**Kick-off: rack-mount 48 V telecom rectifier shelf**

Operators fitting out base stations and network rooms need a shelf that feeds their equipment from the mains, keeps an outside battery charged and lets it take over when the mains fails. We plan 2,000 a year.

**Rack.** 19-inch, IEC 60297, four units: 482.6 mm across the front, M6 slots 465.1 mm apart across and 101.6 mm up, body under 450 mm wide, height 177.8 mm at most. It may reach 400 mm behind the front posts and weigh 20 kg complete. Two units above stay free; all power cables come down through them. Installers work from the front.

**Power.** Single-phase 220 V, sagging to 190 V, by a cord 12 to 18 mm thick. Output is 53.5 V, positive earthed. There are four protected load circuits, two of 25 A and two of 20 A, plus 10 A of battery charging. If one converter fails, half the load must stay on mains. Battery cables go up to 35 mm². Every power cable must stand a 100 N pull. Sites also wire in three temperature probes and one alarm pair.

**Battery.** The shelf must start from the battery alone and cut it off near 43 V. A dead or missing controller must not cut it off.

**Service.** A converter or the controller is changed from the front, without tools, while the loads run. No unit may plug in upside down or in the wrong place. Replacement breakers must come from ordinary electrical wholesalers.

**Surroundings.** Indoor cabinet, 40 °C air at the front, leaving no more than 25 K warmer. IP20, and no mains within a finger's reach when a unit is out.

**Shop.** We are an equipment builder with cutting, punching, pressing, folding, welding, machining and assembly, and outside suppliers for castings, mouldings, extrusions, plating, painting, converted plastics, electronics and wiring.

The designer's answer:

**What the shelf has to carry**

The loads add up to 90 A, and charging makes it 100 A. At 53.5 V that is 5,350 W. With one converter lost, the other must hold 45 A.

A single large converter fails that at once. Three 2 kW units would pass, but in the 106.5 mm wide case I want to buy they need three bays and the controller a fourth. Four bays at 108.5 mm pitch take 434 mm, and the front opening is 408 mm. I take two bought 3 kW modules and a controller in the same case, 106.5 x 41.5 x 286 mm. Two modules give 6,000 / 53.5 = 112 A, and one gives 56 A.

I allow 280 W of loss. Mains current at 190 V is then 6,280 / 190 = 33 A, or 16.5 A a module. A 63 A mains breaker and a 25 A branch breaker for each module cover it.

**One row below, wiring above**

Cables arrive from above, so breakers and terminals go on top and the modules slide in on the floor. With the modules on top, every cable would have to get past them. A second module row for growth also loses: above the first deck I have 126.5 mm up to the cable entry plate, and another bay and deck take 44.2 mm. The 82.3 mm left holds an 80 mm breaker but no busbar or cable bend.

So the bays end at a 2 mm deck, 45.2 mm above the underside. Three bays leave 81.5 mm of opening at one side. A screwed blank closes it and carries an eight-pole terminal block for the three probes and the alarm pair.

**Changing a unit with the power on**

Each bay is 107.5 x 42.2 mm, which gives a module 0.5 mm a side and 0.7 mm above. The rectifier sockets float 0.8 mm on bushes and have a 2 mm lead-in, so the module needs no accurate guide. On the card edge the earth tongue is longest at 12 mm and the signal tongue shortest at 7 mm, so earth makes first and parts last.

A 5 mm pin in each bay must enter a hole in the back of the unit. It meets the case 13 mm before home. At that point the earth tongue is still 2 mm short of the socket, so a wrong or upturned unit stops before any contact. The holes are 46 mm to one side of the middle in a rectifier and 44 mm to the other in a controller, and below mid-height.

The bought catch is a leaf whose barb fills the deck's full 2 mm thickness. One finger bends it down and the handle pulls the unit straight out.

**Breakers anyone can buy**

Plug-in telecom breakers are compact but tied to one supplier. I use ordinary breakers for the 35 mm rail: 125 A for the battery, two of 32 A and two of 25 A for the loads. With the mains breakers, surge protector, neutral terminal and end bracket, the row takes 195 mm of a 420 mm rail. The rest leaves room for the return bar.

A rigid comb feeding the DC breakers would trap them on the rail. Mine hang on one front-facing bolt each, in a slot 12 mm longer than the bolt needs. The teeth enter the clamps by 11 mm, so a loosened comb drops clear and any DC breaker unclips.

**The battery path**

From the battery breaker the current runs through comb, link, contactor, short link and shunt to the negative bar. Cable would carry it, but contactor and shunt need firm seats anyway, so tinned copper bars on 25 mm insulating posts do both jobs. I size them for the breaker's 125 A. A 20 x 3 mm bar is weakest beside an 8.7 mm nut hole: (20 − 8.7) x 3 = 33.9 mm², or 3.7 A/mm². Their temperature rise at 125 A is still to be measured.

A normally open contactor would need its coil powered all the time, and would drop the battery when a fuse blew or the controller was pulled. I choose a normally closed one. It lets the shelf start from its battery and opens only when the controller drives it at about 43 V. The price is that coil and controller, 6 W and 8 W, then keep drawing on the battery.

Every thin wire tapped from −48 V has a 1 A in-line fuse at its tap.

**Cables inside four units**

A gland for the mains cord stands 35 mm above its seat, so on the roof it would break the height limit. I sink its seat to 139 mm, on a widened flange of the rail carrier, and its top ends at 174 mm. A 100 N pull acts 25.5 mm from the carrier's web: 2,550 N mm on a strip 52 x 2 mm gives 74 MPa, about half the 140 MPa at which soft sheet steel is taken to yield.

DC cables are laid from the front into an open slot in the entry plate and tied to its slotted flange. The front cover then closes the slot with a brush strip.

**Air**

The modules' fans draw air in at the front and blow it out at the back. For 280 W and an 18 K rise I need 280 / (1.13 x 1,005 x 18) = 0.014 m³/s. The rear cover has 1,233 hexagons of 4.5 mm across flats, about 216 cm² open, so the air leaves at 0.6 m/s.

**Making it**

At 2,000 a year, punching and folding from sheet suits the skins without dedicated dies. Body, rear and front covers are 1 mm steel and the top cover 1.5 mm, all turret punched, folded and powder coated, the body with its earth points masked. A cluster tool punches the vents. The body is coated after its four partitions are welded in, so their hooks keep a 0.4 mm gap for the coat.

The deck and the rail carrier are 2 mm galvanised steel, because M6 press-in studs need at least 1.6 mm. The deck is punched and the carrier laser cut. Entry plate, ears, blank, partitions and socket rail are laser cut too. The bars are laser cut and tinned, and the folded ones have an inside radius of 1.5 thicknesses. A steel-rule die cuts the insulating film for the deck. Modules, sockets, breakers, contactor, shunt, posts and gland are bought.

**Order of assembly**

1. Weld the partitions into the body, coat it, and press in its nuts and floor studs.
2. Fit the socket rail with its pins, then the sockets and the interface board.
3. Lower the deck 51 mm to the rear, so that it passes behind the ear nuts in the walls. Bring it forward 45 mm, drop it over the partitions' hooks, slide it the last 6 mm under them and rivet it. Press the M5 earth stud into the wall and stick on the film.
4. Fit posts, bars, contactor and shunt.
5. Build the breaker row on its carrier, lower it in, rivet it and bolt up the combs.
6. Wire and test, then close with the entry plate, covers, blank and ears.
7. Slide in the modules and the controller.

**Check against the brief**

- Rack: met. 482.6 mm wide, slots at 465.1 and 101.6 mm, body 440 mm or 448.4 mm over the ear screws, height 177 mm.
- Depth: met, 353 mm behind the posts with the rear screw heads.
- Mass: about 17 kg estimated, against 20 kg; to be weighed.
- Output: met by rating, 112 A against 100 A, and 56 A against 45 A with one module out. Positive earthed: met, a 16 mm² cable ties the 0 V return bar to the earth bar.
- Mains down to 190 V: wiring and breakers met; full module output there is to be tested.
- Load circuits: met by rating, 32 A and 25 A breakers for 25 A and 20 A. Their tripping in a warm cabinet is to be tested.
- Cord: size met, the gland takes 11 to 21 mm. Tightening the sunk gland from the front is to be tested. So is fitting the cord's earth wire, whose stud lies 178 mm behind the front, under the top cover.
- Battery cables: the slot leaves 14 mm front to back beside the brush holder. The fit of a 35 mm² lug at the return bar's 18 mm pitch is to be tested.
- 100 N pull: the gland's seat holds by calculation; gland grip, the carrier's rivets and the DC cable ties are to be tested.
- Probes and alarm: met, eight poles.
- Battery start and missing controller: met by the closed contactor. The cut-off at 43 V is to be tested.
- Battery off after cut-off: missed, coil and controller still take up to 14 W, about 0.33 A at 43 V, so a long outage goes on draining the battery. Before release the contactor must become a latching one, with a button that closes it from the battery, and the controller's battery feed must switch off with it. The model doesn't show this yet: it still has the normally closed contactor, without the button or the switched feed.
- Unit change without tools, and keying: met. With a rectifier out, the battery supplies any load above 56 A.
- Wholesale breakers: met for the mains types; stock of the 80 V DC types with alarm contacts is to be confirmed.
- Air: 18 K against 25 K if the modules' fans deliver 0.014 m³/s; to be tested at 40 °C.
- IP20 and finger safety with a unit out: to be tested.

Two weak spots stay open. A DC breaker can be changed only with its comb dead, and for a load breaker that stops all four loads. The operators must say whether they can allow that; if not, the load breakers need separate feeds that can each be switched off. Contactor and shunt lie under the top cover, which slides 8 mm forward and lifts off; working it out past the cables above has to be tried in a rack.

design.py (build123d, millimetres) builds the pieces and their assembly, and ends with product, the parts list, where each made piece names the folder of its shop programs. Its other words: bodies: what moves as one, the first standing still; joins: how the copies of a body hold; joints: a tree, each at 0 in the pose drawn; after: joints that move first; holds_by: the pair that keeps a setting, or hand, or load; stops: copies that meet at the end of a range; cables: drawn only; order: each copy with the way it comes from, and how far; show: about six seconds of the product at work; stands: false if it is held, hung or bolted down; mounted: what a wall, door or bench holds; comes_out: pulls right out; flexes: a piece that bends as the hinge; in_place: wound, tied or threaded where it sits; yearly: how many are made in a year; spec: the ratings, loads, sizes and flows of such a product; tools: tool points with their payload. Part 1 of 2:

FILE: design.py
"""4U rack-mount -48 V rectifier shelf: two 3 kW rectifiers and a controller under a distribution room.
The rear cover lies at y = 0 and the front at y = D. Chassis pieces and bars share the shelf's origin."""
from build123d import *


# Chassis
W, H = 440, 177
D = 350
T, T_TOP, T_EAR = 1.0, 1.5, 2.0  # sheet; the bend radius is one thickness
T_FRAME = 2  # entry plate, deck and carrier; an M6 clinch stud needs 1.6
FLANGE = 16  # at both ends of the body
LIP, RETURN, SEAM = 15, 10, 0.8  # the covers' flanges, their stiffening edges, the gap between them before coating
INSIDE = W / 2 - T
MOUTH = W / 2 - FLANGE
CORNER = 1.5
SCREW_INSET, SIDE_SCREWS_Z, FOOT_SCREWS_X = 6, (27, 64.5, 156), (-175, 0, 175)
HEX, HEX_X, HEX_Z = 4.5, 4.8, 5.7  # vents: across flats, column pitch, pitch in a column
HEX_COLUMNS, HEX_ROWS, VENT_Z = 85, 15, 59.5
LID_TOP = H - T - SEAM  # the top cover tucks under the rear cover's lip
WALL = LID_TOP - T_TOP
LID_Y, LID_LUG, LID_SLIDE, RELIEF = (8, 248), 18, 8, 5
ENTRY_Y, ENTRY_SLOT_X, ENTRY_W, ENTRY_LEG = (230, 346), (-203, 126), 437.6, 18  # the plate, its slot for the DC cables, its width before coating
SINK = 5.8  # for the top cover's screws
RACK_W, RACK_SLOTS_X, RACK_SLOTS_Z, EAR_LEG = 482.6, 465.1, 101.6, 44  # IEC 60297, 4U
CLEAR = {3: 3.6, 4: 4.5, 6: 6.6}
CLINCH = {3: (4.2, 6.3, 1.5), 4: (5.4, 7.9, 2), 6: (8.7, 11, 4)}  # shank, body, height
RIVET_HOLE, WASHER_T = 3.3, 0.4

# Bays, from the right: two rectifiers, the controller, a blank
MODULE_W, MODULE_H, MODULE_D, BEZEL = 106.5, 41.5, 286, 2
BAY_PITCH = MODULE_W + 1 + T
PARTITIONS_X = [MOUTH - T / 2 - i * BAY_PITCH for i in range(4)]
RECTIFIERS_X = [PARTITIONS_X[i] - BAY_PITCH / 2 for i in (1, 0)]
CONTROLLER_X = PARTITIONS_X[2] - BAY_PITCH / 2
DECK_Z = T + MODULE_H + 0.7
DECK_TOP, DECK_RIM = DECK_Z + T_FRAME, 61
DECK_Y, DECK_STRIP_X, DECK_STRIP_TOP = 62, (-152, 137), 58
TABS_Y, TAB = (100, 205, 310), 12
HOOK_NECK, HOOK_REACH, HOOK_H, HOOK_GAP = 9, 6, 6, 0.4  # the gap leaves room for the powder coat
CATCH_X, CATCH_Y, CATCH_W, CATCH_L, CATCH_H = 42, -12, 12, 6, 3.5  # the barb, from the middle of a module's front
LEAF_L, LEAF_T, LEAF_SWING = 70, 0.8, 3.6  # the leaf that carries it
CATCH_PLAY, END_GAP = 0.8, 1  # with a module home: before its barb, and behind its case
KEY_X, KEY_D, KEY_L = {"rectifier": -46, "controller": 44}, 5, 23  # a bay's pin stops the wrong or upturned unit before its contacts meet

# Socket rail, sockets and interface board
RAIL_Y, RAIL_X, RAIL_FOOT = 54, (-120, 203), 18
T_RAIL = 2  # it takes 100 N from a module going in
RAIL_LOW, RAIL_HIGH, UPRIGHTS_X = 29, 44, ((-120, -15), (4, 58), (90, 120))
STANDOFF, STUD_SPREAD = 6, 33  # a floor stud stands to each side of a socket
SEAT_Y = RAIL_Y - STANDOFF
SOCKET_W, SOCKET_H, SOCKET_EARS, SOCKET_EAR_T = 72, 13, 84, 3
FLOAT, BUSH_D, BUSH_RIM = 0.8, 4.4, 0.8  # each way, on a flanged bush in either ear
BUSH_L = SOCKET_EAR_T + 2 * BUSH_RIM
SOCKET_OFFSET, SOCKET_Y, SOCKET_Z = 5, 40, 19  # off the bay's middle, so that a module goes in one way only
POLES = {"minus": -23, "plus": -5, "signal": 6, "earth": 14.5, "neutral": 23, "line": 31.5}  # 3.5 of creepage between the mains entries
CARD_W, CARD_T = 64, 1.6
BOARD_W, BOARD_H, BOARD_T, BOARD_R, BOARD_Z = 102, 30, 1.6, 1, 29
BOARD_HOLES = [(-47, 10), (47, 10), (-27, -10), (27, -10)]
HEADERS = {  # place, and the nets of its pins from the left; RTN is 0 V, the plus pole
    "supply": (-37, "RTN NEG BATTERY"), "sense": (-27, "SENSE_P SENSE_N"), "can": (-18, "CAN_H CAN_L"),
    "field": (-2, "T1 T_COM T2 T_COM T3 T_COM ALARM_A ALARM_B"), "coil": (14.5, "RTN COIL"), "shunt": (23.5, "SHUNT_P SHUNT_N"),
    "trips": (35, "BAT_TRIP BAT_COM LOAD_TRIP LOAD_COM")}
HEADERS_UP, HEADER_PITCH = 10, 2.5
PLUG_W, PLUG_H, PLUG_UP = 32, 6, -7  # the controller's 2 x 12 plug
FIELD_X, FIELD_Z, FIELD_W, FIELD_H, FIELD_EARS, FIELD_EAR_T = -163, 25, 43, 14, 53, 2  # terminals for probes and alarm, in the blank

# Distribution
DIN_H, DIN_D, DIN_L, DIN_SLOT, DIN_PITCH = 35, 7.5, 420, (15, 6.2), 25  # IEC 60715 top-hat rail, slotted
SHOULDER, NOSE_D, NOSE_H, DEVICE_H, POLE, BIG_POLE = 44, 62, 45, 80, 18, 27  # DIN 43880
DIN_Y, DIN_Z, CLAMP_Y, CLAMP_DEPTH = D - 1 - SHOULDER, 112, 25, 12
TOGGLE_Y, TOGGLE_SWING = 58, 35
TRIP_X, TRIP_Y = 3, 8  # terminals of a DC device's alarm contact
CARRIER_Y, CARRIER_Z = DIN_Y - DIN_D, (92, 139)
BATTERY_X, MAINS_X, BRACKET_W = -189, 177, 6
BRANCH_X, NEUTRAL_X = [MAINS_X - 2 * POLE, MAINS_X - POLE], MAINS_X + POLE  # a breaker for each rectifier
COMB_X = [-143 + i * POLE for i in range(5)]  # four loads and the surge protector
T_BAR, R_BAR, LINK_W, BUS_W, POST_H = 3, 4.5, 20, 25, 25
TOOTH, BIG_TOOTH, BAR_END = 8, 12, 10
COMB_H, COMB_GAP, COMB_DROP, COMB_BOLT_Z = 12, 1.5, 12, 89  # a loosened comb drops out of its breakers
BAR_Z, COMB_Y = DECK_TOP + POST_H, DIN_Y + CLAMP_Y - T_BAR / 2
LINK_X, BUS_X, SHUNT_Y, SHUNT_L, SENSE_X, CONTACTOR_L = -164, -50, 130, 85, 26, 90
FEEDS_Y, FEED_PITCH, FRONT_POSTS_Y = 105, 22, 283
RETURN_X = [-22 + i * POLE for i in range(9)]  # surge protector, two rectifiers, five field returns, earth
RETURN_Y = CARRIER_Y + 1 + POST_H
EARTH_X, EARTH_Y, EARTH_W = [62 + 20 * i for i in range(5)], 172, 18  # studs for two sockets, the supply's earth, 0 V and the body
TIE_Y, TIE_Z, TIE_SLOT = DIN_Y + CLAMP_Y - 5, WALL - 11, (4, 6)  # each DC field cable is tied to the entry plate over its terminal
TIES_X = sorted({x + s * POLE / 2 for x in (BATTERY_X, *COMB_X[:4], *RETURN_X[3:8]) for s in (-1, 1)})
GLAND_X, GLAND_Y, GLAND_D, GLAND_SEAT, CORD_D = 168, 270, 32, 52, 21  # the mains cord's gland, sunk to stay inside 4U
LINER_X, LINER_Y, LINER_T, LINER_R = (-210, 198), (67, 334), 0.5, 5  # insulating film on the deck
LINER_HOLE, LINER_SLOT, LINER_WINDOW = 21, (24, 5), (104, 22)  # round the posts, the hooks and the earth bar
PALM, WIRE_PALM, RING_T = 2, 1.7, 0.75
POWER_LUG, WIRE_LUG, RING = (7.5, 24, 12), (5.5, 18, 10), (4.3, 21, 11.6)  # barrel diameter, reach from the bolt, palm width
FUSE_D, FUSE_L, CLIP_Z = 10, 36, 10  # in-line fuse holders; a loom's height in its clip

LEFT, RIGHT, REAR, FRONT, DOWN, UP = (-1, 0, 0), (1, 0, 0), (0, -1, 0), (0, 1, 0), (0, 0, -1), (0, 0, 1)
TURN = {LEFT: Rot(0, -90, 0), RIGHT: Rot(0, 90, 0), REAR: Rot(90, 0, 0), FRONT: Rot(-90, 0, 0), UP: Rot(0, 0, 0)}
ON, UNDER = (Align.CENTER, Align.CENTER, Align.MIN), (Align.CENTER, Align.CENTER, Align.MAX)
CUT = Mode.SUBTRACT


def facing(way, points):
    return [Pos(*point) * TURN[way] for point in points]


def on_walls(x, points):
    return facing(LEFT, [(-x, y, z) for y, z in points]) + facing(RIGHT, [(x, y, z) for y, z in points])


def lifted(places, height):
    return [place * Pos(0, 0, height) for place in places]


def behind(places, depth):
    return [place * Rot(180, 0, 0) for place in lifted(places, -depth)]


def turned(places, angles):
    return [place * Rot(0, 0, angle) for place, angle in zip(places, angles)]


# Where things sit; a fastener's place lies on the outer face of its stack and looks outward
REAR_SCREWS = facing(REAR, [(s * (W / 2 - SCREW_INSET), 0, z) for s in (-1, 1) for z in SIDE_SCREWS_Z] + [(x, 0, SCREW_INSET) for x in FOOT_SCREWS_X])
FRONT_SCREWS = facing(FRONT, [(s * (W - FLANGE) / 2, D + T, z) for s in (-1, 1) for z in (74, 162)])
ENTRY_SCREWS = on_walls(W / 2, [(y, WALL - 11) for y in (247, 295)])
LID_SCREWS = facing(UP, [(x, LID_Y[1] - 7, LID_TOP) for x in (-190, 0, 190)])
EAR_SCREWS = on_walls(W / 2 + T_EAR, [(D - y, H / 2 + z) for y in (12, 32) for z in (-60, 60)])
EAR_EARTHS = facing(FRONT, [(s * RACK_SLOTS_X / 2, D + T_EAR, H / 2) for s in (-1, 1)])  # for the rack's earth strap
DECK_RIVETS = on_walls(W / 2, [(y, DECK_RIM - 7) for y in (90, 190, 290)])
CARRIER_RIVETS = on_walls(W / 2, [(CARRIER_Y - 15, sum(CARRIER_Z) / 2 + z) for z in (-12, 12)])
BLANK_SCREWS = facing(FRONT, [(x, D + T_TOP, DECK_RIM - 7) for x in (14 - MOUTH, PARTITIONS_X[3] - 14)])
COVER_SCREWS = REAR_SCREWS + FRONT_SCREWS + ENTRY_SCREWS + BLANK_SCREWS
FIELD = Pos(FIELD_X, D + T_TOP, FIELD_Z) * TURN[FRONT]
FIELD_SEATS = [FIELD * Pos(s * FIELD_EARS / 2, 0) for s in (-1, 1)]
BODY_EARTH = facing(LEFT, [(INSIDE, 90, 110)])  # M5, the largest clinch stud for this sheet
STUDS_X = [CONTROLLER_X - STUD_SPREAD] + [x + SOCKET_OFFSET + s * STUD_SPREAD for x in RECTIFIERS_X for s in (-1, 1)]
FLOOR_STUDS = facing(UP, [(x, RAIL_Y - 11, 0) for x in STUDS_X])
KEYS = facing(FRONT, [(x, RAIL_Y, SOCKET_Z) for x in [x + KEY_X["rectifier"] for x in RECTIFIERS_X] + [CONTROLLER_X + KEY_X["controller"]]])
GLAND = Pos(GLAND_X, GLAND_Y, CARRIER_Z[1])
SOCKETS = facing(REAR, [(x + SOCKET_OFFSET, SOCKET_Y, SOCKET_Z) for x in RECTIFIERS_X])
BOARD = Pos(CONTROLLER_X, SEAT_Y, BOARD_Z) * TURN[REAR]
SOCKET_SEATS = [socket * Pos(s * SOCKET_EARS / 2, 0, SOCKET_Y - SEAT_Y) for socket in SOCKETS for s in (-1, 1)]
BOARD_SEATS = [BOARD * Pos(x, y) for x, y in BOARD_HOLES]
DC_POLES = [socket * Pos(POLES[pole], 0) for pole in ("minus", "plus") for socket in SOCKETS]
JOINTS_XY = [(LINK_X, FRONT_POSTS_Y), (LINK_X, SHUNT_Y + CONTACTOR_L), (LINK_X, SHUNT_Y), (BUS_X - SHUNT_L, SHUNT_Y), (BUS_X, SHUNT_Y), (BUS_X, FRONT_POSTS_Y)]
POSTS = facing(UP, [(x, y, DECK_TOP) for x, y in JOINTS_XY])
HOOKS_XY = [(x, y - HOOK_REACH / 2) for x in PARTITIONS_X[1:] for y in TABS_Y]
BAR_JOINTS = lifted(POSTS, POST_H + T_BAR)
COMB_JOINTS = facing(FRONT, [(x, COMB_Y, COMB_BOLT_Z) for x in (LINK_X, BUS_X)])
FEEDS = facing(UP, [(BUS_X - i * FEED_PITCH, FEEDS_Y, BAR_Z + T_BAR) for i in (0, 1)])
RETURNS = facing(FRONT, [(x, RETURN_Y + T_BAR, DIN_Z) for x in RETURN_X])
RETURN_POSTS, RETURN_NUTS = RETURNS[::8], RETURNS[1:8]
RETURN_SEATS = lifted(RETURN_POSTS, -T_BAR - POST_H)
DIN_SCREWS = facing(FRONT, [(s * 7 * DIN_PITCH, CARRIER_Y + 1, DIN_Z) for s in (-1, 1)])
EARTHS = facing(UP, [(x, EARTH_Y, DECK_TOP + T_BAR) for x in EARTH_X])
DEVICES = [Pos(x, DIN_Y, DIN_Z) for x in (BATTERY_X, MAINS_X, *COMB_X[:4], *BRANCH_X, COMB_X[4], NEUTRAL_X)]
MODULES = [Pos(x, D, T) for x in (*RECTIFIERS_X, CONTROLLER_X)]
CATCHES = [module * Pos(CATCH_X, -LEAF_L, MODULE_H) for module in MODULES]
POWER_LUGS = turned(DC_POLES + FEEDS + RETURNS[1:3] + RETURNS[8:] + EARTHS[3:4], (140, 166, 90, 100, 270, 270, 90, 90, 90, 90))
WIRE_LUGS = turned(EARTHS[:2] + EARTHS[4:] + RETURNS[:1], [270] * 4)
BODY_LUG = BODY_EARTH[0] * Rot(0, 0, 90)
RINGS = turned(lifted(DC_POLES, PALM) + BAR_JOINTS[:1], (205, 205, 220, 220, 220))  # the unfused -48 V tails stay clear of the socket rail's foot
BOLTS = (lifted(BAR_JOINTS[1:5], T_BAR) + BAR_JOINTS[5:] + lifted(FEEDS, PALM) + lifted(RINGS[::-1], RING_T) + lifted(COMB_JOINTS, T_BAR)
         + lifted(RETURNS[:1], WIRE_PALM) + lifted(RETURNS[1:3] + RETURNS[8:], PALM) + RETURNS[3:8])
M3_NUTS = (behind(REAR_SCREWS + FRONT_SCREWS, 2 * T) + behind(ENTRY_SCREWS, (W - ENTRY_W) / 2 + T_FRAME) + behind(LID_SCREWS, T_TOP + T_FRAME)
           + behind(BLANK_SCREWS, T_TOP + T_FRAME) + behind(FIELD_SEATS, T_TOP))
EARTH_NUTS = lifted(WIRE_LUGS[:3], WIRE_PALM) + EARTHS[2:3] + lifted(EARTHS[3:4], PALM) + EAR_EARTHS


def block(x0, x1, y0, y1, z0, z1, mode=Mode.ADD):
    with Locations((x0, y0, z0)):
        Box(x1 - x0, y1 - y0, z1 - z0, align=Align.MIN, mode=mode)


def holes(places, d, depth=4):
    with Locations(*places):
        Cylinder(d / 2, depth, align=UNDER, mode=CUT)


def flange(corner, out, up, width, height, t, r=None):
    """A square fold and its leg. corner: the middle of the line where the outer faces meet."""
    r = r or t
    with BuildPart() as fold:
        with BuildSketch(Plane(corner, out, Vector(out).cross(Vector(up)))):
            with Locations((-r - t, r + t)):
                Circle(r + t)
                Circle(r, mode=CUT)
                Rectangle(r + t, r + t, align=(Align.MIN, Align.MAX), mode=Mode.INTERSECT)
            with Locations((-t, r + t)):
                Rectangle(t, height - r - t, align=Align.MIN)
        extrude(amount=width / 2, both=True)
    return fold.part


def partition_slots(z, width, length, shift=0):
    with Locations(*[(x, y + shift, z) for x in PARTITIONS_X for y in TABS_Y]):
        Box(width, length, 4, mode=CUT)


# Made pieces
def make_body():  # floor, walls and end flanges
    y0, y1 = 3 * T, D - 2 * T
    with BuildPart() as body:
        block(-INSIDE + T, INSIDE - T, y0, y1, 0, T)
        block(-MOUTH, MOUTH, y1, D, 0, T)
        add(flange((0, T, 0), REAR, UP, 2 * MOUTH - 2, FLANGE - 2, T))
        for side in (LEFT, RIGHT):
            x, inward = side[0] * W / 2, -Vector(side)
            add(flange((x, (y0 + y1) / 2, 0), side, UP, y1 - y0, WALL, T))
            for y, end in ((T, REAR), (D, FRONT)):
                add(flange((x, y, (WALL + 3) / 2), end, inward, WALL - 3, FLANGE, T))
        holes(REAR_SCREWS + FRONT_SCREWS, CLINCH[3][0])
        holes(EAR_SCREWS, CLINCH[4][0])
        holes(ENTRY_SCREWS, CLEAR[3])
        holes(DECK_RIVETS + CARRIER_RIVETS, RIVET_HOLE)
        holes(lifted(FLOOR_STUDS, T), 4)
        holes(BODY_EARTH, 5)
        partition_slots(0, T + 0.2, TAB + 0.4)
    return body.part


def make_rear_cover():
    vent, screw = RegularPolygon(HEX / 2, 6, major_radius=False).wire(), Circle(CLEAR[3] / 2).wire()
    field = [*GridLocations(2 * HEX_X, HEX_Z, HEX_COLUMNS // 2 + 1, HEX_ROWS), *GridLocations(2 * HEX_X, HEX_Z, HEX_COLUMNS // 2, HEX_ROWS - 1)]
    openings = [Pos(0, VENT_Z) * place * vent for place in field] + [Pos(p.position.X, p.position.Z) * screw for p in REAR_SCREWS]
    with BuildSketch() as plate:
        Rectangle(W, H - 2 * T, align=(Align.CENTER, Align.MIN))
        fillet(plate.vertices().group_by(Axis.Y)[0], CORNER)
    with BuildPart() as cover:
        extrude(Plane.XZ * Face(plate.wire(), openings), amount=T, dir=FRONT, clean=False)
        add(flange((0, 0, H), UP, FRONT, W, LIP, T), clean=False)
    return cover.part


def make_top_cover():  # its corners rest on the walls and its front on the entry plate; it comes off with the shelf in its rack
    t, (y0, y1), side_x = T_TOP, LID_Y, ENTRY_W / 2
    start, end = y0 + LID_LUG, ENTRY_Y[0] - LID_SLIDE - 1
    with BuildPart() as cover:
        block(-W / 2, W / 2, y0 + 2 * t, y1, WALL, LID_TOP)
        fillet(cover.edges().filter_by(Axis.Z), CORNER)
        with Locations(*[(s * side_x, (start + end) / 2, WALL) for s in (-1, 1)]):
            Box(4 * t, end - start + 2 * RELIEF, 4, mode=CUT)
        for side in (LEFT, RIGHT):
            add(flange((side[0] * side_x, (start + end) / 2, LID_TOP), side, DOWN, end - start, RETURN, t))
        add(flange((0, y0, LID_TOP), REAR, DOWN, 2 * MOUTH - 2, RETURN, t))
        with Locations(*LID_SCREWS):
            CounterSinkHole(CLEAR[3] / 2, SINK / 2, t, 90)
    return cover.part


def make_entry_plate():  # it stays with the field cables, which are laid in from the front and tied to its slotted flange
    t, (y0, y1), (x0, x1), side_x = T_FRAME, ENTRY_Y, ENTRY_SLOT_X, ENTRY_W / 2
    with BuildPart() as plate:
        block(2 * t - side_x, side_x - 2 * t, y0 + 2 * t, y1, WALL - t, WALL)
        block(x0 - RELIEF, x1 + RELIEF, TIE_Y - 2 * t, y1, WALL - t, WALL, CUT)
        for side in (LEFT, RIGHT):
            add(flange((side[0] * side_x, (y0 + y1) / 2 + t, WALL), side, DOWN, y1 - y0 - 2 * t, ENTRY_LEG, t))
        add(flange((0, y0, WALL), REAR, DOWN, 2 * MOUTH - 2, LIP, t))
        add(flange(((x0 + x1) / 2, TIE_Y, WALL), FRONT, DOWN, x1 - x0, ENTRY_LEG, t))
        with Locations(*[(x, TIE_Y, TIE_Z) for x in TIES_X]):
            Box(TIE_SLOT[0], 4, TIE_SLOT[1], mode=CUT)
        holes([Pos(GLAND_X, GLAND_Y, WALL)], GLAND_D + 4)
        holes(ENTRY_SCREWS + LID_SCREWS, CLINCH[3][0])
    return plate.part


def make_front_cover():
    foot = DECK_RIM + 0.5
    with BuildPart() as cover:
        block(-W / 2, W / 2, D, D + T, foot + 2 * T, LID_TOP - 2 * T)
        fillet(cover.edges().filter_by(Axis.Y).group_by(Axis.Z)[0], CORNER)
        add(flange((0, D + T, foot), DOWN, REAR, 2 * MOUTH - 2, RETURN, T))
        add(flange((0, D + T, LID_TOP), UP, REAR, W, RETURN, T))
        for x, width in ((BATTERY_X, BIG_POLE), (COMB_X[2], 5 * POLE), (BRANCH_X[1], 3 * POLE)):
            with Locations((x, D, DIN_Z)):
                Box(width + 1, 4, NOSE_H + 1, mode=CUT)
        holes(FRONT_SCREWS, CLEAR[3])
    return cover.part

def make_deck():  # roof of the bays
    t, rim = T_FRAME, DECK_RIM - DECK_Z
    with BuildPart() as deck:
        block(-INSIDE + 2 * t, INSIDE - 2 * t, DECK_Y + 2 * t, D - 2 * t, DECK_Z, DECK_TOP)
        for side in (LEFT, RIGHT):
            add(flange((side[0] * INSIDE, (DECK_Y + D) / 2, DECK_Z), side, UP, D - DECK_Y - 4 * t, rim, t))
        add(flange((0, D, DECK_Z), FRONT, UP, 2 * MOUTH - 1, rim, t))
        add(flange((sum(DECK_STRIP_X) / 2, DECK_Y, DECK_Z), REAR, UP, DECK_STRIP_X[1] - DECK_STRIP_X[0], DECK_STRIP_TOP - DECK_Z, t))
        with Locations(*[module * Pos(CATCH_X, CATCH_Y, DECK_Z) for module in MODULES]):
            Box(CATCH_W + 3, CATCH_L + 2 * CATCH_PLAY, 4, mode=CUT)  # latch seats
        partition_slots(DECK_Z + 1, t, HOOK_NECK + HOOK_REACH + 2, HOOK_REACH / 2)
        holes(DECK_RIVETS, RIVET_HOLE)
        holes(BLANK_SCREWS, CLINCH[3][0])
        holes(POSTS + lifted(EARTHS, -T_BAR), 6)
    return deck.part


def make_partition():  # its tabs are welded in the floor and its hooks hang it from the deck
    with BuildPart() as partition:
        block(-T / 2, T / 2, D - MODULE_D + 2, D, T, DECK_Z)
        for y in TABS_Y:
            block(-T / 2, T / 2, y - TAB / 2, y + TAB / 2, 0, T)
            block(-T / 2, T / 2, y - HOOK_NECK / 2, y + HOOK_NECK / 2, DECK_Z, DECK_TOP + HOOK_H)
            block(-T / 2, T / 2, y - HOOK_NECK / 2 - HOOK_REACH, y, DECK_TOP + HOOK_GAP, DECK_TOP + HOOK_H)
    return partition.part


def make_socket_rail():
    t, (x0, x1) = T_RAIL, RAIL_X
    with BuildPart() as rail:
        block(x0, x1, RAIL_Y - t, RAIL_Y, T + 2 * t, RAIL_LOW)
        for left, right in UPRIGHTS_X:
            block(left, right, RAIL_Y - t, RAIL_Y, RAIL_LOW, RAIL_HIGH)
        add(flange(((x0 + x1) / 2, RAIL_Y, T), DOWN, REAR, x1 - x0, RAIL_FOOT, t))
        with Locations(*lifted(SOCKETS, SOCKET_Y - RAIL_Y)):
            Box(SOCKET_W + 2 * FLOAT + 0.4, SOCKET_H + 2 * FLOAT + 0.4, 4, mode=CUT)
        with Locations(BOARD * Pos(0, PLUG_UP, -STANDOFF)):
            Box(PLUG_W + 8, PLUG_H + 7, 4, mode=CUT)
        holes(SOCKET_SEATS + BOARD_SEATS, CLINCH[3][0], STANDOFF)
        holes(KEYS, CLINCH[4][0])
        holes(lifted(FLOOR_STUDS, T + t), CLEAR[4])
    return rail.part


def make_carrier():  # its upper flange widens to a seat for the gland
    t, (z0, z1) = T_FRAME, CARRIER_Z
    with BuildPart() as carrier:
        block(-INSIDE + 2 * t, INSIDE - 2 * t, CARRIER_Y - t, CARRIER_Y, z0 + 2 * t, z1 - 2 * t)
        for side in (LEFT, RIGHT):
            add(flange((side[0] * INSIDE, CARRIER_Y, (z0 + z1) / 2), side, REAR, z1 - z0 - 4 * t, 23, t))
        for z, edge in ((z0, DOWN), (z1, UP)):
            add(flange((0, CARRIER_Y, z), edge, REAR, 2 * INSIDE - 10, LIP, t))
        with BuildSketch(Plane.XY.offset(z1)):
            with Locations((GLAND_X, CARRIER_Y - 2 * t)):
                RectangleRounded(GLAND_SEAT, GLAND_SEAT - 2 * t, 5, align=(Align.CENTER, Align.MAX))
        extrude(amount=-t)
        holes([GLAND], GLAND_D + 0.2)
        holes(CARRIER_RIVETS, RIVET_HOLE)
        holes(RETURN_SEATS, 6)
        holes(DIN_SCREWS, CLINCH[6][0])
    return carrier.part


def make_blank():  # it lies on the body's flange, the floor's edge and the deck's rim
    with BuildPart() as blank:
        block(-W / 2, PARTITIONS_X[3], D, D + T_TOP, 0, DECK_RIM)
        fillet(blank.edges().filter_by(Axis.Y), CORNER)
        with Locations(FIELD):
            Box(FIELD_W + 0.6, FIELD_H + 0.6, 4, mode=CUT)
        holes(BLANK_SCREWS, CLEAR[3])
        holes(FIELD_SEATS, CLINCH[3][0])
    return blank.part


def make_ear():  # the right one; turned over, it is the left
    t, face = T_EAR, D + T_EAR
    with BuildPart() as ear:
        block(W / 2, W / 2 + t, face - EAR_LEG, face - 2 * t, 0, H)
        add(flange((W / 2, face, H / 2), FRONT, RIGHT, H, (RACK_W - W) / 2, t))
        fillet(ear.edges().filter_by(Axis.Y).group_by(Axis.X)[-1] + ear.edges().filter_by(Axis.X).group_by(Axis.Y)[0], 3)
        with BuildSketch(Plane.XZ.offset(-face)):
            with Locations(*[(RACK_SLOTS_X / 2, (H + s * RACK_SLOTS_Z) / 2) for s in (-1, 1)]):
                SlotOverall(9, 7)
        extrude(amount=t, mode=CUT)
        holes(EAR_SCREWS[4:], CLEAR[4])
        holes(EAR_EARTHS[1:], 6)
    return ear.part


def bar_run(x, y):
    """A bar from y to the front, where its end is folded up behind a comb."""
    with BuildPart() as bar:
        block(x - LINK_W / 2, x + LINK_W / 2, y, COMB_Y - T_BAR - R_BAR, BAR_Z, BAR_Z + T_BAR)
        add(flange((x, COMB_Y, BAR_Z), FRONT, UP, LINK_W, COMB_BOLT_Z + BAR_END - BAR_Z, T_BAR, R_BAR))
        fillet(bar.edges().filter_by(Axis.Y).group_by(Axis.Z)[-1], 3)
        holes(facing(FRONT, [(x, COMB_Y, COMB_BOLT_Z)]), CLINCH[6][0])
    return bar.part


def make_negative_bar():
    with BuildPart() as bar:
        add(bar_run(BUS_X, FEEDS_Y))
        block(BUS_X - FEED_PITCH - BAR_END, BUS_X + LINK_W / 2, FEEDS_Y - 11, FEEDS_Y + 11, BAR_Z, BAR_Z + T_BAR)
        fillet(bar.edges().filter_by(Axis.Z).filter_by_position(Axis.Y, 0, SHUNT_Y), 3)
        holes(BAR_JOINTS[4:], CLEAR[6])
        holes(FEEDS, CLINCH[6][0])
    return bar.part


def make_battery_link():
    with BuildPart() as link:
        add(bar_run(LINK_X, SHUNT_Y + CONTACTOR_L - BAR_END))
        fillet(link.edges().filter_by(Axis.Z).group_by(Axis.Y)[0], 3)
        holes(BAR_JOINTS[:2], CLEAR[6])
    return link.part


def comb(teeth_x, width, bolt_x):
    """Teeth for the breakers' lower clamps, and beside them a palm that is slotted for its bolt."""
    foot = DIN_Z - DEVICE_H / 2
    top, start = foot - COMB_GAP, teeth_x[0] - width / 2
    with BuildPart() as plate:
        with BuildSketch(Plane.XZ.offset(-COMB_Y)) as flat:
            with Locations((start, top - COMB_H)):
                Rectangle(bolt_x - start, COMB_H, align=Align.MIN)
            with Locations(*[(x, top) for x in teeth_x]):
                Rectangle(width, COMB_GAP + CLAMP_DEPTH - 1, align=(Align.CENTER, Align.MIN))
            with Locations((bolt_x, top - COMB_H)):
                Rectangle(LINK_W, COMB_BOLT_Z + COMB_DROP + BAR_END - top + COMB_H, align=(Align.CENTER, Align.MIN))
            fillet(flat.vertices(), CORNER)
            with Locations((bolt_x, COMB_BOLT_Z + COMB_DROP / 2)):
                SlotCenterToCenter(COMB_DROP, CLEAR[6], rotation=90, mode=CUT)
        extrude(amount=-T_BAR)
    return plate.part


def make_load_comb():
    return comb(COMB_X, TOOTH, BUS_X)


def make_battery_comb():
    return comb([BATTERY_X], BIG_TOOTH, LINK_X)


def make_shunt_link():
    with BuildPart() as link:
        block(LINK_X - BAR_END, BUS_X - SHUNT_L + BAR_END, SHUNT_Y - LINK_W / 2, SHUNT_Y + LINK_W / 2, BAR_Z, BAR_Z + T_BAR)
        fillet(link.edges().filter_by(Axis.Z), 3)
        holes(BAR_JOINTS[2:4], CLEAR[6])
    return link.part


def make_return_bar():  # 0 V; its five free nuts take the load and battery returns
    with BuildPart() as bar:
        block(RETURN_X[0] - 9, RETURN_X[-1] + 9, RETURN_Y, RETURN_Y + T_BAR, DIN_Z - BUS_W / 2, DIN_Z + BUS_W / 2)
        fillet(bar.edges().filter_by(Axis.Y), 3)
        holes(RETURN_POSTS, CLEAR[6])
        holes(RETURN_NUTS, CLINCH[6][0])
    return bar.part


def make_earth_bar():
    with BuildPart() as bar:
        block(EARTH_X[0] - BAR_END, EARTH_X[-1] + BAR_END, EARTH_Y - EARTH_W / 2, EARTH_Y + EARTH_W / 2, DECK_TOP, DECK_TOP + T_BAR)
        fillet(bar.edges().filter_by(Axis.Z), 3)
        holes(EARTHS, CLEAR[6])
    return bar.part


def make_liner():
    with BuildPart() as liner:
        with BuildSketch():
            with Locations((sum(LINER_X) / 2, sum(LINER_Y) / 2)):
                RectangleRounded(LINER_X[1] - LINER_X[0], LINER_Y[1] - LINER_Y[0], LINER_R)
            with Locations((EARTH_X[2], EARTH_Y)):
                RectangleRounded(*LINER_WINDOW, LINER_R, mode=CUT)
            with Locations(*JOINTS_XY):
                Circle(LINER_HOLE / 2, mode=CUT)
            with Locations(*HOOKS_XY):
                SlotOverall(*LINER_SLOT, rotation=90, mode=CUT)
        extrude(amount=LINER_T)
    return liner.part


def make_board():
    with BuildPart() as board:
        with BuildSketch():
            RectangleRounded(BOARD_W, BOARD_H, BOARD_R)
            with Locations(*BOARD_HOLES):
                Circle(1.6, mode=CUT)
        extrude(amount=BOARD_T)
    return board.part


# Bought units
def module_case(kind):  # about the foot of its front; the bezel stops it against floor and deck
    with BuildPart() as case:
        block(-MODULE_W / 2, MODULE_W / 2, -MODULE_D, 0, 0, MODULE_H)
        chamfer(case.edges().group_by(Axis.Y)[0], 1.5)  # it leads into the bay
        holes(facing(REAR, [(KEY_X[kind], -MODULE_D, SOCKET_Z - T)]), KEY_D + 1)
        block(1 - MODULE_W / 2, MODULE_W / 2 - 1, 1 - MODULE_D, 0, 1, MODULE_H - 1, CUT)
        block(-MODULE_W / 2, MODULE_W / 2, 30 - MODULE_D, -40, 0, 12)  # its board and parts
        block(-MODULE_W / 2, MODULE_W / 2, 0, BEZEL, -0.8, DECK_TOP + 3)
        with Locations((CATCH_X, 0, MODULE_H)):
            block(-CATCH_W / 2 - 0.5, CATCH_W / 2 + 0.5, -LEAF_L, BEZEL, -7, 0.5, CUT)  # room for the catch
        holes(facing(FRONT, [(CATCH_X, BEZEL, z) for z in (8, 15, 22)]), 3, 1)  # lamps
    return case.part


def handle(x0, x1, z):
    with BuildPart() as bow:
        block(x0, x1, BEZEL, BEZEL + 26, z - 3, z + 3)
        fillet(bow.edges().filter_by(Axis.Z).group_by(Axis.Y)[-1], 7)
        block(x0 + 5, x1 - 5, BEZEL, BEZEL + 21, z - 3, z + 3, CUT)
    return bow.part


def make_rectifier():
    with BuildPart() as module:
        add(module_case("rectifier"))
        for y, z, height, x, count in ((0, MODULE_H / 2, 35, -10, 15), (-MODULE_D, 30.5, 18, 0, 18), (-MODULE_D, 8, 12, 0, 18)):
            with Locations((x, y, z)), GridLocations(5.5, 0, count, 1):
                Box(4, 4, height, mode=CUT)  # air slots
        add(handle(-32, 28, MODULE_H / 2))
        for x0, x1, length in ((-CARD_W / 2, 1, 10), (3, 12, 7), (14, 20, 12), (22, CARD_W / 2, 10)):  # DC, signal, earth, mains
            block(SOCKET_OFFSET + x0, SOCKET_OFFSET + x1, -MODULE_D - length, -MODULE_D, SOCKET_Z - T - CARD_T / 2, SOCKET_Z - T + CARD_T / 2)
    return module.part


def make_catch():  # a leaf spring about its root: barb with a lead-in, and a finger tab
    face = LEAF_L + CATCH_Y + CATCH_L / 2
    with BuildPart() as catch:
        with BuildSketch(Plane.YZ):
            Rectangle(LEAF_L + BEZEL + 12, LEAF_T, align=(Align.MIN, Align.MAX))
            Polygon((face - CATCH_L, 0), (face, 0), (face, CATCH_H), (face - LEAF_T, CATCH_H), align=None)
        extrude(amount=CATCH_W / 2, both=True)
    return catch.part


def make_controller():
    with BuildPart() as module:
        add(module_case("controller"))
        add(handle(-32, 28, 6))
        with Locations((-PLUG_W / 2, -MODULE_D, BOARD_Z + PLUG_UP - T)):
            for width, length in ((3.3, 11), (8.4, 9.5), (PLUG_W, 8)):  # earth makes first, then the supply, then the signals
                Box(width, length, PLUG_H, align=(Align.MIN, Align.MAX, Align.CENTER))
        for x, width, height in ((15, 38, 22), (-26, 15, 13), (-44, 13, 6)):  # display, LAN, USB
            with Locations((x, BEZEL, 27)):
                Box(width, 2, height, mode=CUT)
        with Locations(*facing(FRONT, [(-11, BEZEL, z) for z in (17, 24, 31, 38)])):
            Cylinder(2.5, 1, align=ON)  # keys
    return module.part


def funnel(z, width, height, depth, lead):
    """The way into a connector whose mouth lies at z and looks down."""
    with BuildPart() as way:
        with BuildSketch(Plane.XY.offset(z)):
            Rectangle(width + 2 * lead, height + 2 * lead)
        extrude(amount=lead, taper=45)
        with Locations((0, 0, z)):
            Box(width, height, depth, align=ON)
    return way.part


def make_socket():  # about the middle of its terminal face; its wire clamps are plain holes
    depth = D - MODULE_D - END_GAP - SOCKET_Y
    with BuildPart() as socket:
        Box(SOCKET_W, SOCKET_H, depth, align=UNDER)
        with Locations((0, 0, SOCKET_Y - SEAT_Y + BUSH_RIM)):
            Box(SOCKET_EARS + 11, SOCKET_H, SOCKET_EAR_T, align=ON)
        with Locations(((POLES["minus"] + POLES["plus"]) / 2, SOCKET_H / 2)):
            Box(2, 10, 11, align=(Align.CENTER, Align.MAX, Align.MIN))  # barrier between the DC poles; it stops their lugs from turning
        holes([Pos(s * SOCKET_EARS / 2, 0) for s in (-1, 1)], BUSH_D + 2 * FLOAT, depth)
        holes([Pos(POLES[pole], 0) for pole in ("minus", "plus")], 6, 10)
        holes([Pos(POLES[pole], 0) for pole in ("earth", "neutral", "line")], 5, 8)
        holes([Pos(POLES["signal"] + x, y) for x in (0, 2.5) for y in (-2, 2)], 1.8, 6)
        add(funnel(-depth, CARD_W + 0.6, CARD_T + 0.2, 12, 2), mode=CUT)
    return socket.part


def make_bush():  # the screw clamps it to its standoff, and the socket's ear floats between its rims
    with BuildPart() as bush:
        Cylinder(BUSH_D / 2, BUSH_L, align=ON)
        with Locations((0, 0, 0), (0, 0, BUSH_L - BUSH_RIM)):
            Cylinder(4, BUSH_RIM, align=ON)
        holes([Pos(0, 0, BUSH_L)], 3.2, BUSH_L)
    return bush.part


def make_controller_socket():  # its mouth floats on its soldered base; drawn as one
    depth = D - MODULE_D - END_GAP - SEAT_Y
    with BuildPart() as socket:
        Box(PLUG_W + 6, PLUG_H + 5, depth, align=UNDER)
        add(funnel(-depth, PLUG_W + 0.3, PLUG_H + 0.3, 11, 1.6), mode=CUT)
    return socket.part


def make_din_rail():
    with BuildPart() as rail:
        block(-DIN_L / 2, DIN_L / 2, -1, 0, -DIN_H / 2, DIN_H / 2)
        block(-DIN_L / 2, DIN_L / 2, -DIN_D, 0, -13.5, 13.5)
        block(-DIN_L / 2, DIN_L / 2, 1 - DIN_D, 0, -12.5, 12.5, CUT)
        with BuildSketch(Plane.XZ), GridLocations(DIN_PITCH, 0, 17, 1):
            SlotOverall(*DIN_SLOT)
        extrude(amount=DIN_D, mode=CUT)
    return rail.part


def on_rail(width, depth, height):
    """A housing with its clip for the rail."""
    half = width / 2 - 0.1
    with BuildPart() as housing:
        block(-half, half, -5, depth, -height / 2, height / 2)
        block(-half, half, -1, 0, -DIN_H / 2, DIN_H / 2, CUT)
        block(-half, half, -5, 0, 0.6 - DIN_H / 2, DIN_H / 2 - 0.6, CUT)
    return housing.part


def make_rail_device(pole=POLE, blade=TOOTH, fed=-1):  # a screw clamp at each end; a comb enters the DC devices from below, the mains breakers from above
    end = DEVICE_H / 2
    with BuildPart() as device:
        add(on_rail(pole, SHOULDER, DEVICE_H))
        if fed:
            block(0.1 - pole / 2, pole / 2 - 0.1, SHOULDER, NOSE_D, -NOSE_H / 2, NOSE_H / 2)
        for side in (-1, 1):
            with Locations((0, CLAMP_Y, side * (end - CLAMP_DEPTH / 2))):
                if side == fed:
                    Box(blade + 1, T_BAR, CLAMP_DEPTH, mode=CUT)
                else:
                    Cylinder(blade / 2, CLAMP_DEPTH, mode=CUT)
        if fed < 0:
            holes([Pos(s * TRIP_X, TRIP_Y, 4 - end) for s in (-1, 1)], 2)
        holes(facing(FRONT, [(0, SHOULDER, s * (end - 8)) for s in (-1, 1)]), 7, 10)
    return device.part


def make_end_bracket():
    return on_rail(BRACKET_W, 30, NOSE_H)


def make_mains_comb():  # about the top of the middle one of its three breakers
    with BuildPart() as busbar:
        block(1 - 1.5 * POLE, 1.5 * POLE - 1, -4, 4, 0, 7)
        with GridLocations(POLE, 0, 3, 1):
            Box(TOOTH, T_BAR, CLAMP_DEPTH - 1, align=UNDER)
    return busbar.part


def make_toggle(pole=POLE, play=0.1, angles=(TOGGLE_SWING,)):
    with BuildPart() as toggle:
        with BuildSketch(Plane.YZ):
            with Locations((TOGGLE_Y, 0)):
                Circle(6 - play)
                for angle in angles:
                    Rectangle(15, 4, rotation=angle, align=(Align.MIN, Align.CENTER))
        extrude(amount=pole / 2 - 3 - play, both=True)
    return toggle.part


def make_breaker(pole=POLE, blade=TOOTH, fed=-1):
    with BuildPart() as breaker:
        add(make_rail_device(pole, blade, fed))
        add(make_toggle(pole, 0, (-TOGGLE_SWING, TOGGLE_SWING)), mode=CUT)
    return breaker.part


def make_contactor():  # its two blades lie on the bars
    with BuildPart() as contactor:
        block(-25, 25, -28, 28, -10, 16)
        fillet(contactor.edges().filter_by(Axis.Z), 4)
        with Locations((0, 0, 16)):
            Cylinder(21, 38, align=ON)  # coil
        block(-6, 6, -25, -15, 16, 26)  # coil terminals
        Box(LINK_W, CONTACTOR_L + 2 * BAR_END, T_BAR, align=ON)
        holes([Pos(0, s * CONTACTOR_L / 2, T_BAR) for s in (-1, 1)], CLEAR[6])
    return contactor.part


def make_shunt():
    with BuildPart() as shunt:
        Box(SHUNT_L + 2 * BAR_END, LINK_W, T_BAR, align=ON)
        block(-20, 20, -LINK_W / 2, LINK_W / 2, 2, T_BAR, CUT)  # manganin strip
        with Locations((-SENSE_X, 0, T_BAR), (SENSE_X, 0, T_BAR)):
            Cylinder(2.8, 3, align=ON)  # sense screws
        holes([Pos(s * SHUNT_L / 2, 0, T_BAR) for s in (-1, 1)], CLEAR[6])
    return shunt.part

def make_field_terminals():  # about its seat on the blank
    with BuildPart() as terminals:
        Box(FIELD_W, FIELD_H, 24)
        Box(FIELD_EARS + 9, FIELD_H, FIELD_EAR_T, align=ON)
        holes([Pos(s * FIELD_EARS / 2, 0, FIELD_EAR_T) for s in (-1, 1)], 3.4)
        with Locations((0, 0, 9), (0, 0, -9)), GridLocations(5.08, 0, 8, 1):
            Cylinder(1.5, 6, mode=CUT)
    return terminals.part


def make_fuse():  # the tap's wire enters at -z
    with BuildPart() as holder:
        Cylinder(FUSE_D / 2, FUSE_L)
        chamfer(holder.edges().filter_by(GeomType.CIRCLE), 2)
        holes([Pos(0, 0, FUSE_L / 2), Pos(0, 0, 4 - FUSE_L / 2)], 2)
    return holder.part


def make_brush():  # it clips on the front cover's upper flange and closes the slot round the DC cables
    edge = D + T - RETURN
    with BuildPart() as brush:
        block(*ENTRY_SLOT_X, edge - 2, edge + 5, LID_TOP - T - 0.8, LID_TOP + 0.8)
        block(*ENTRY_SLOT_X, TIE_Y, edge, LID_TOP - T, LID_TOP)
        block(*ENTRY_SLOT_X, edge, D, LID_TOP - T, LID_TOP, CUT)
    return brush.part


# Standard parts
def make_post():
    with BuildPart() as post:
        with BuildSketch():
            RegularPolygon(10, 6)
        extrude(amount=POST_H)
        holes([Pos(0, 0, 10), Pos(0, 0, POST_H)], 6, 10)
    return post.part


def make_screw(d, length, head, height):
    with BuildPart() as screw:
        Cylinder(head / 2, height, align=ON)
        fillet(screw.edges().sort_by(Axis.Z)[-1], height / 2)
        Cylinder(d / 2, length, align=UNDER)
        with BuildSketch(Plane.XY.offset(height)):
            if d == 3:
                Rectangle(3, 0.7)
                Rectangle(0.7, 3)
            else:
                RegularPolygon({4: 2.5, 6: 4}[d] / 2, 6, major_radius=False)
        extrude(amount=-0.6 * height, mode=CUT)
    return screw.part


def make_lid_screw():  # about the mouth of its countersink
    with BuildPart() as screw:
        with BuildSketch(Plane.XZ):
            Polygon((0, -5.75), (1.5, -5.75), (1.5, 1.5 - SINK / 2), (2.75, 2.75 - SINK / 2), (2.75, 0.25), (0, 0.25), align=None)
        revolve(axis=Axis.Z)
        Box(3, 0.7, 2, mode=CUT)
        Box(0.7, 3, 2, mode=CUT)
    return screw.part


def make_flanged(d, flats, rim, height, length=0):
    """A serrated flange nut or, with a length, a flange bolt."""
    with BuildPart() as part:
        with BuildSketch():
            RegularPolygon(flats / 2, 6, major_radius=False)
        extrude(amount=height)
        Cylinder(rim / 2, 1, align=ON)
        if length:
            Cylinder(d / 2, length, align=UNDER)
        else:
            Cylinder(d / 2, height, align=ON, mode=CUT)
    return part.part


def make_clinch_nut(d):
    shank, body, height = CLINCH[d]
    with BuildPart() as nut:
        Cylinder(body / 2, height, align=ON)
        Cylinder(shank / 2, 0.9, align=UNDER)
        holes([Pos(0, 0, height)], d, height + 1)
    return nut.part


def make_tube(outside, inside, length, align=ON):
    with BuildPart() as tube:
        Cylinder(outside / 2, length, align=align)
        Cylinder(inside / 2, length, align=align, mode=CUT)
    return tube.part


def make_sleeve(bore):
    return make_tube(bore + 1, bore, 18, Align.CENTER)


def make_tie(bundle):  # without its head
    return make_tube(bundle + 2.4, bundle, 3.6, Align.CENTER)


def make_clip(bundle):  # closed round its loom, which runs along y
    with BuildPart() as clip:
        Box(19, 19, 1.5, align=ON)
        Box(4, 8, CLIP_Z - bundle / 2 - 0.5, align=ON)
        add(Pos(0, 0, CLIP_Z) * TURN[FRONT] * make_tube(bundle + 2.4, bundle, 8, Align.CENTER))
    return clip.part


def make_washer():  # its teeth cut through the coat and earth the cover; drawn flat and plain
    return make_tube(6, 3.2, WASHER_T)


def make_stud(d, length):
    with BuildPart() as stud:
        Cylinder(d / 2, length, align=ON)
        chamfer(stud.edges().sort_by(Axis.Z)[-1], d / 10)
    return stud.part


def make_guide_pin():  # about its collar's seat
    with BuildPart() as pin:
        with BuildSketch():
            RegularPolygon(4, 6, major_radius=False)
        extrude(amount=3)
        Cylinder(KEY_D / 2, KEY_L, align=ON)
        chamfer(pin.edges().sort_by(Axis.Z)[-1], 1.2)
        Cylinder(2, 5, align=UNDER)
    return pin.part


def make_rivet():
    grip = T + T_FRAME
    with BuildPart() as rivet:
        Cone(3.35, 2, 1.3, align=ON)
        Cylinder(1.6, grip, align=UNDER)
        with Locations((0, 0, -grip)):
            Cylinder(2.3, 4, align=UNDER)
    return rivet.part


def make_gland():  # a dust disc closes it until the cord goes in; body, seal and dome nut as one
    with BuildPart() as gland:
        with BuildSketch():
            RegularPolygon(18, 6, major_radius=False)
        extrude(amount=22)
        Cylinder(17.3, 35, align=ON)
        fillet(gland.edges().sort_by(Axis.Z)[-1], 6)
        Cylinder(GLAND_D / 2, 9, align=UNDER)
        holes([Pos(0, 0, 35)], CORD_D, 2)
        holes([Pos(0, 0, 32)], CORD_D, 41)
    return gland.part


def make_gland_nut():
    with BuildPart() as nut:
        with BuildSketch():
            RegularPolygon(20.5, 6, major_radius=False)
            Circle(GLAND_D / 2, mode=CUT)
        extrude(amount=7)
    return nut.part


def barrel(size):
    """The mouth of a lug's barrel, looking along its cable."""
    return Pos(size[1], 0, size[0] / 2 + 0.6) * TURN[RIGHT]


def make_lug(size, t=PALM, bolt=6):
    with BuildPart() as lug:
        Cylinder(size[2] / 2, t, align=ON)
        block(0, 13, -size[0] / 2, size[0] / 2, 0, t)
        with Locations(barrel(size)):
            Cylinder(size[0] / 2, size[1] - 11, align=UNDER)
        holes([barrel(size)], size[0] - 2, size[1] - 13)
        holes([Pos(0, 0, t)], bolt + 0.4)
    return lug.part


# Harness; the plugs on the board's headers and the wires' ferrules are left off
def course(points):
    """A place at each point of a route, looking along it without twist."""
    p, across, places = [Vector(point) for point in points], Vector(1, 0.1, 0.1), []
    for before, here, after in zip(p[:1] + p, p, p[1:] + p[-1:]):
        along = (after - before).normalized()
        across = (across - along * across.dot(along)).normalized()
        places.append(Plane(here, across, along).location)
    return places


def cable(d, colour, points):
    return {"d": d, "finish": f"{colour} plastic", "through": [["frame", tuple(p.position), tuple(p.z_axis.direction)] for p in course(points)]}


def out_of(place, lead=8):
    return [place.position, (place * Pos(0, 0, lead)).position]


def into(place, lead=8):
    return out_of(place, lead)[::-1]


def strand(route, angle, r):
    """One wire of a bundle, r off its middle."""
    return [(place * Rot(0, 0, angle) * Pos(r, 0)).position for place in course(route)]


def signal(route, k):
    return strand(route, 45 * k, 2.2 if k else 0)


def header(name, net):
    x, nets = HEADERS[name][0], HEADERS[name][1].split()
    return BOARD * Pos(x + HEADER_PITCH * (nets.index(net) - (len(nets) - 1) / 2), HEADERS_UP, BOARD_T)


def pole(socket, name, x=0, y=0):
    return SOCKETS[socket] * Pos(POLES[name] + x, y)


def clamp(device, end):
    return DEVICES[device] * Pos(0, CLAMP_Y, end * DEVICE_H / 2) * Rot(90 - 90 * end, 0, 0)


def trip(x, side):
    return Pos(x + side * TRIP_X, DIN_Y + TRIP_Y, DIN_Z - DEVICE_H / 2) * Rot(180, 0, 0)


def fused(tap, fuse, onward):
    """A tap's short tail to its fuse, and the wire from there on."""
    place = FUSES[fuse]
    return [tap + into(place * Rot(180, 0, 0) * Pos(0, 0, FUSE_L / 2), 4), out_of(place * Pos(0, 0, FUSE_L / 2), 4) + onward]


BIG = [lug * barrel(POWER_LUG) for lug in POWER_LUGS]
SMALL = [lug * barrel(WIRE_LUG) for lug in WIRE_LUGS + [BODY_LUG]]
TAPS = dict(zip(("minus 1", "minus 2", "plus 1", "plus 2", "battery"), [ring * barrel(RING) for ring in RINGS]))
CONTACTOR = Pos(LINK_X, SHUNT_Y + CONTACTOR_L / 2, BAR_Z + T_BAR)
SHUNT = Pos(BUS_X - SHUNT_L / 2, SHUNT_Y, BAR_Z + T_BAR)
SHUNT_TAPS = [SHUNT * Pos(s * SENSE_X, -2.8, T_BAR + 1.8) * TURN[REAR] for s in (-1, 1)]
FUSES = dict(zip(("supply", "sense", "battery", "shunt plus", "shunt minus"),  # every thin wire on -48 V has one at its tap
                 facing(LEFT, [(-26, 28, 6.5), (84, 30, 6.5)]) + facing(REAR, [(-196, 232, 64), (-115, 98, 78), (-97, 94, 78)])))
CLIPS = [Pos(x, y, DECK_TOP + LINER_T) for x, y in ((5, 215), (180, 150), (-199, 150))]  # 0 V cables, mains loom, signal loom
POWER_D, EARTH_D, MAINS_D, SIGNAL_D = 7, 4.8, 4.2, 1.6  # 16, 6, 4 and 0.33 mm2, all insulated for mains and 105 C
BLUE, BLACK, BROWN, GREEN, WHITE = "#1f8fea", "black", "#a9765a", "#a8c030", "white"
IN_CLIP = DECK_TOP + LINER_T + CLIP_Z
MINUS_ROUTES = [[(-15, 35.5, 50), (-35, 41, 63), (-47, 56, 74)], [(62, 27, 33), (25, 26, 39), (-15, 28.5, 51), (-49, 33, 64), (-67, 50, 74)]]
PLUS_ROUTES = [[(41, 36, 61), (39, 54, 76), (22, 110, 68), (1.5, 185, IN_CLIP), (1.5, 235, IN_CLIP), (-3, 295, 56), (-4, 321, 64)],
               [(133, 36, 61), (118, 54, 76), (62, 110, 70), (10, 180, IN_CLIP), (8.5, 235, IN_CLIP), (13, 295, 56), (14, 321, 64)]]
MAINS_ROUTE = [(180, 170, IN_CLIP), (180, 135, IN_CLIP), (184, 90, 72), (192, 50, 73), (201, 33, 60), (205, 28, 41), (200, 25, 24)]
MAINS_TAIL = [(184, 22, 11), (150, 21, 8), (112, 21, 15), (92, 21, 18)]  # on to the farther socket
EARTH_ROUTE = [(95, 125, 56), (150, 108, 54), (192, 86, 55), (208, 62, 52), (208, 46, 36), (192, 36, 35)]
EARTH_TAILS = [[(165, 13, 27), (135, 11, 13), (95, 11, 10), (70, 13, 12)], [(176, 24, 29)]]
RIGHT_ROUTE = [(-75, 31, 14), (-56, 31, 15), (-35, 31, 17), (-13, 30, 19), (0, 28, 14)]
LEFT_ROUTE = [(-46, 27, 25), (-58, 26, 19), (-85, 24, 15), (-108, 27, 20), (-136, 41, 34), (-151, 50, 56), (-160, 68, 68)]
DECK_ROUTE = LEFT_ROUTE + [(-190, 105, 60), (-199, 135, IN_CLIP), (-199, 175, IN_CLIP)]
LINES = [out_of(clamp(6 + i, -1), 3) + [(x, 323, 56), (x + 2, 300, 52), (x + 32 - 12 * i, 215, 53)] + strand(MAINS_ROUTE + MAINS_TAIL[:4 - 3 * i], 225 + 90 * i, 3.2)
         + into(pole(i, "line")) for i, x in enumerate(BRANCH_X)]
NEUTRALS = [out_of(clamp(9, 1) * Pos(x - NEUTRAL_X, 0), 2) + [(x, 322, 166), (x + 2, 295, 165), (x + 2, 250, 150), (x, 222, 110), (x - 8, 200, 68)]
            + strand(MAINS_ROUTE + MAINS_TAIL[:4 - 3 * i], 135 - 90 * i, 3.2) + into(pole(i, "neutral")) for i, x in enumerate((NEUTRAL_X - 2, NEUTRAL_X + 2))]
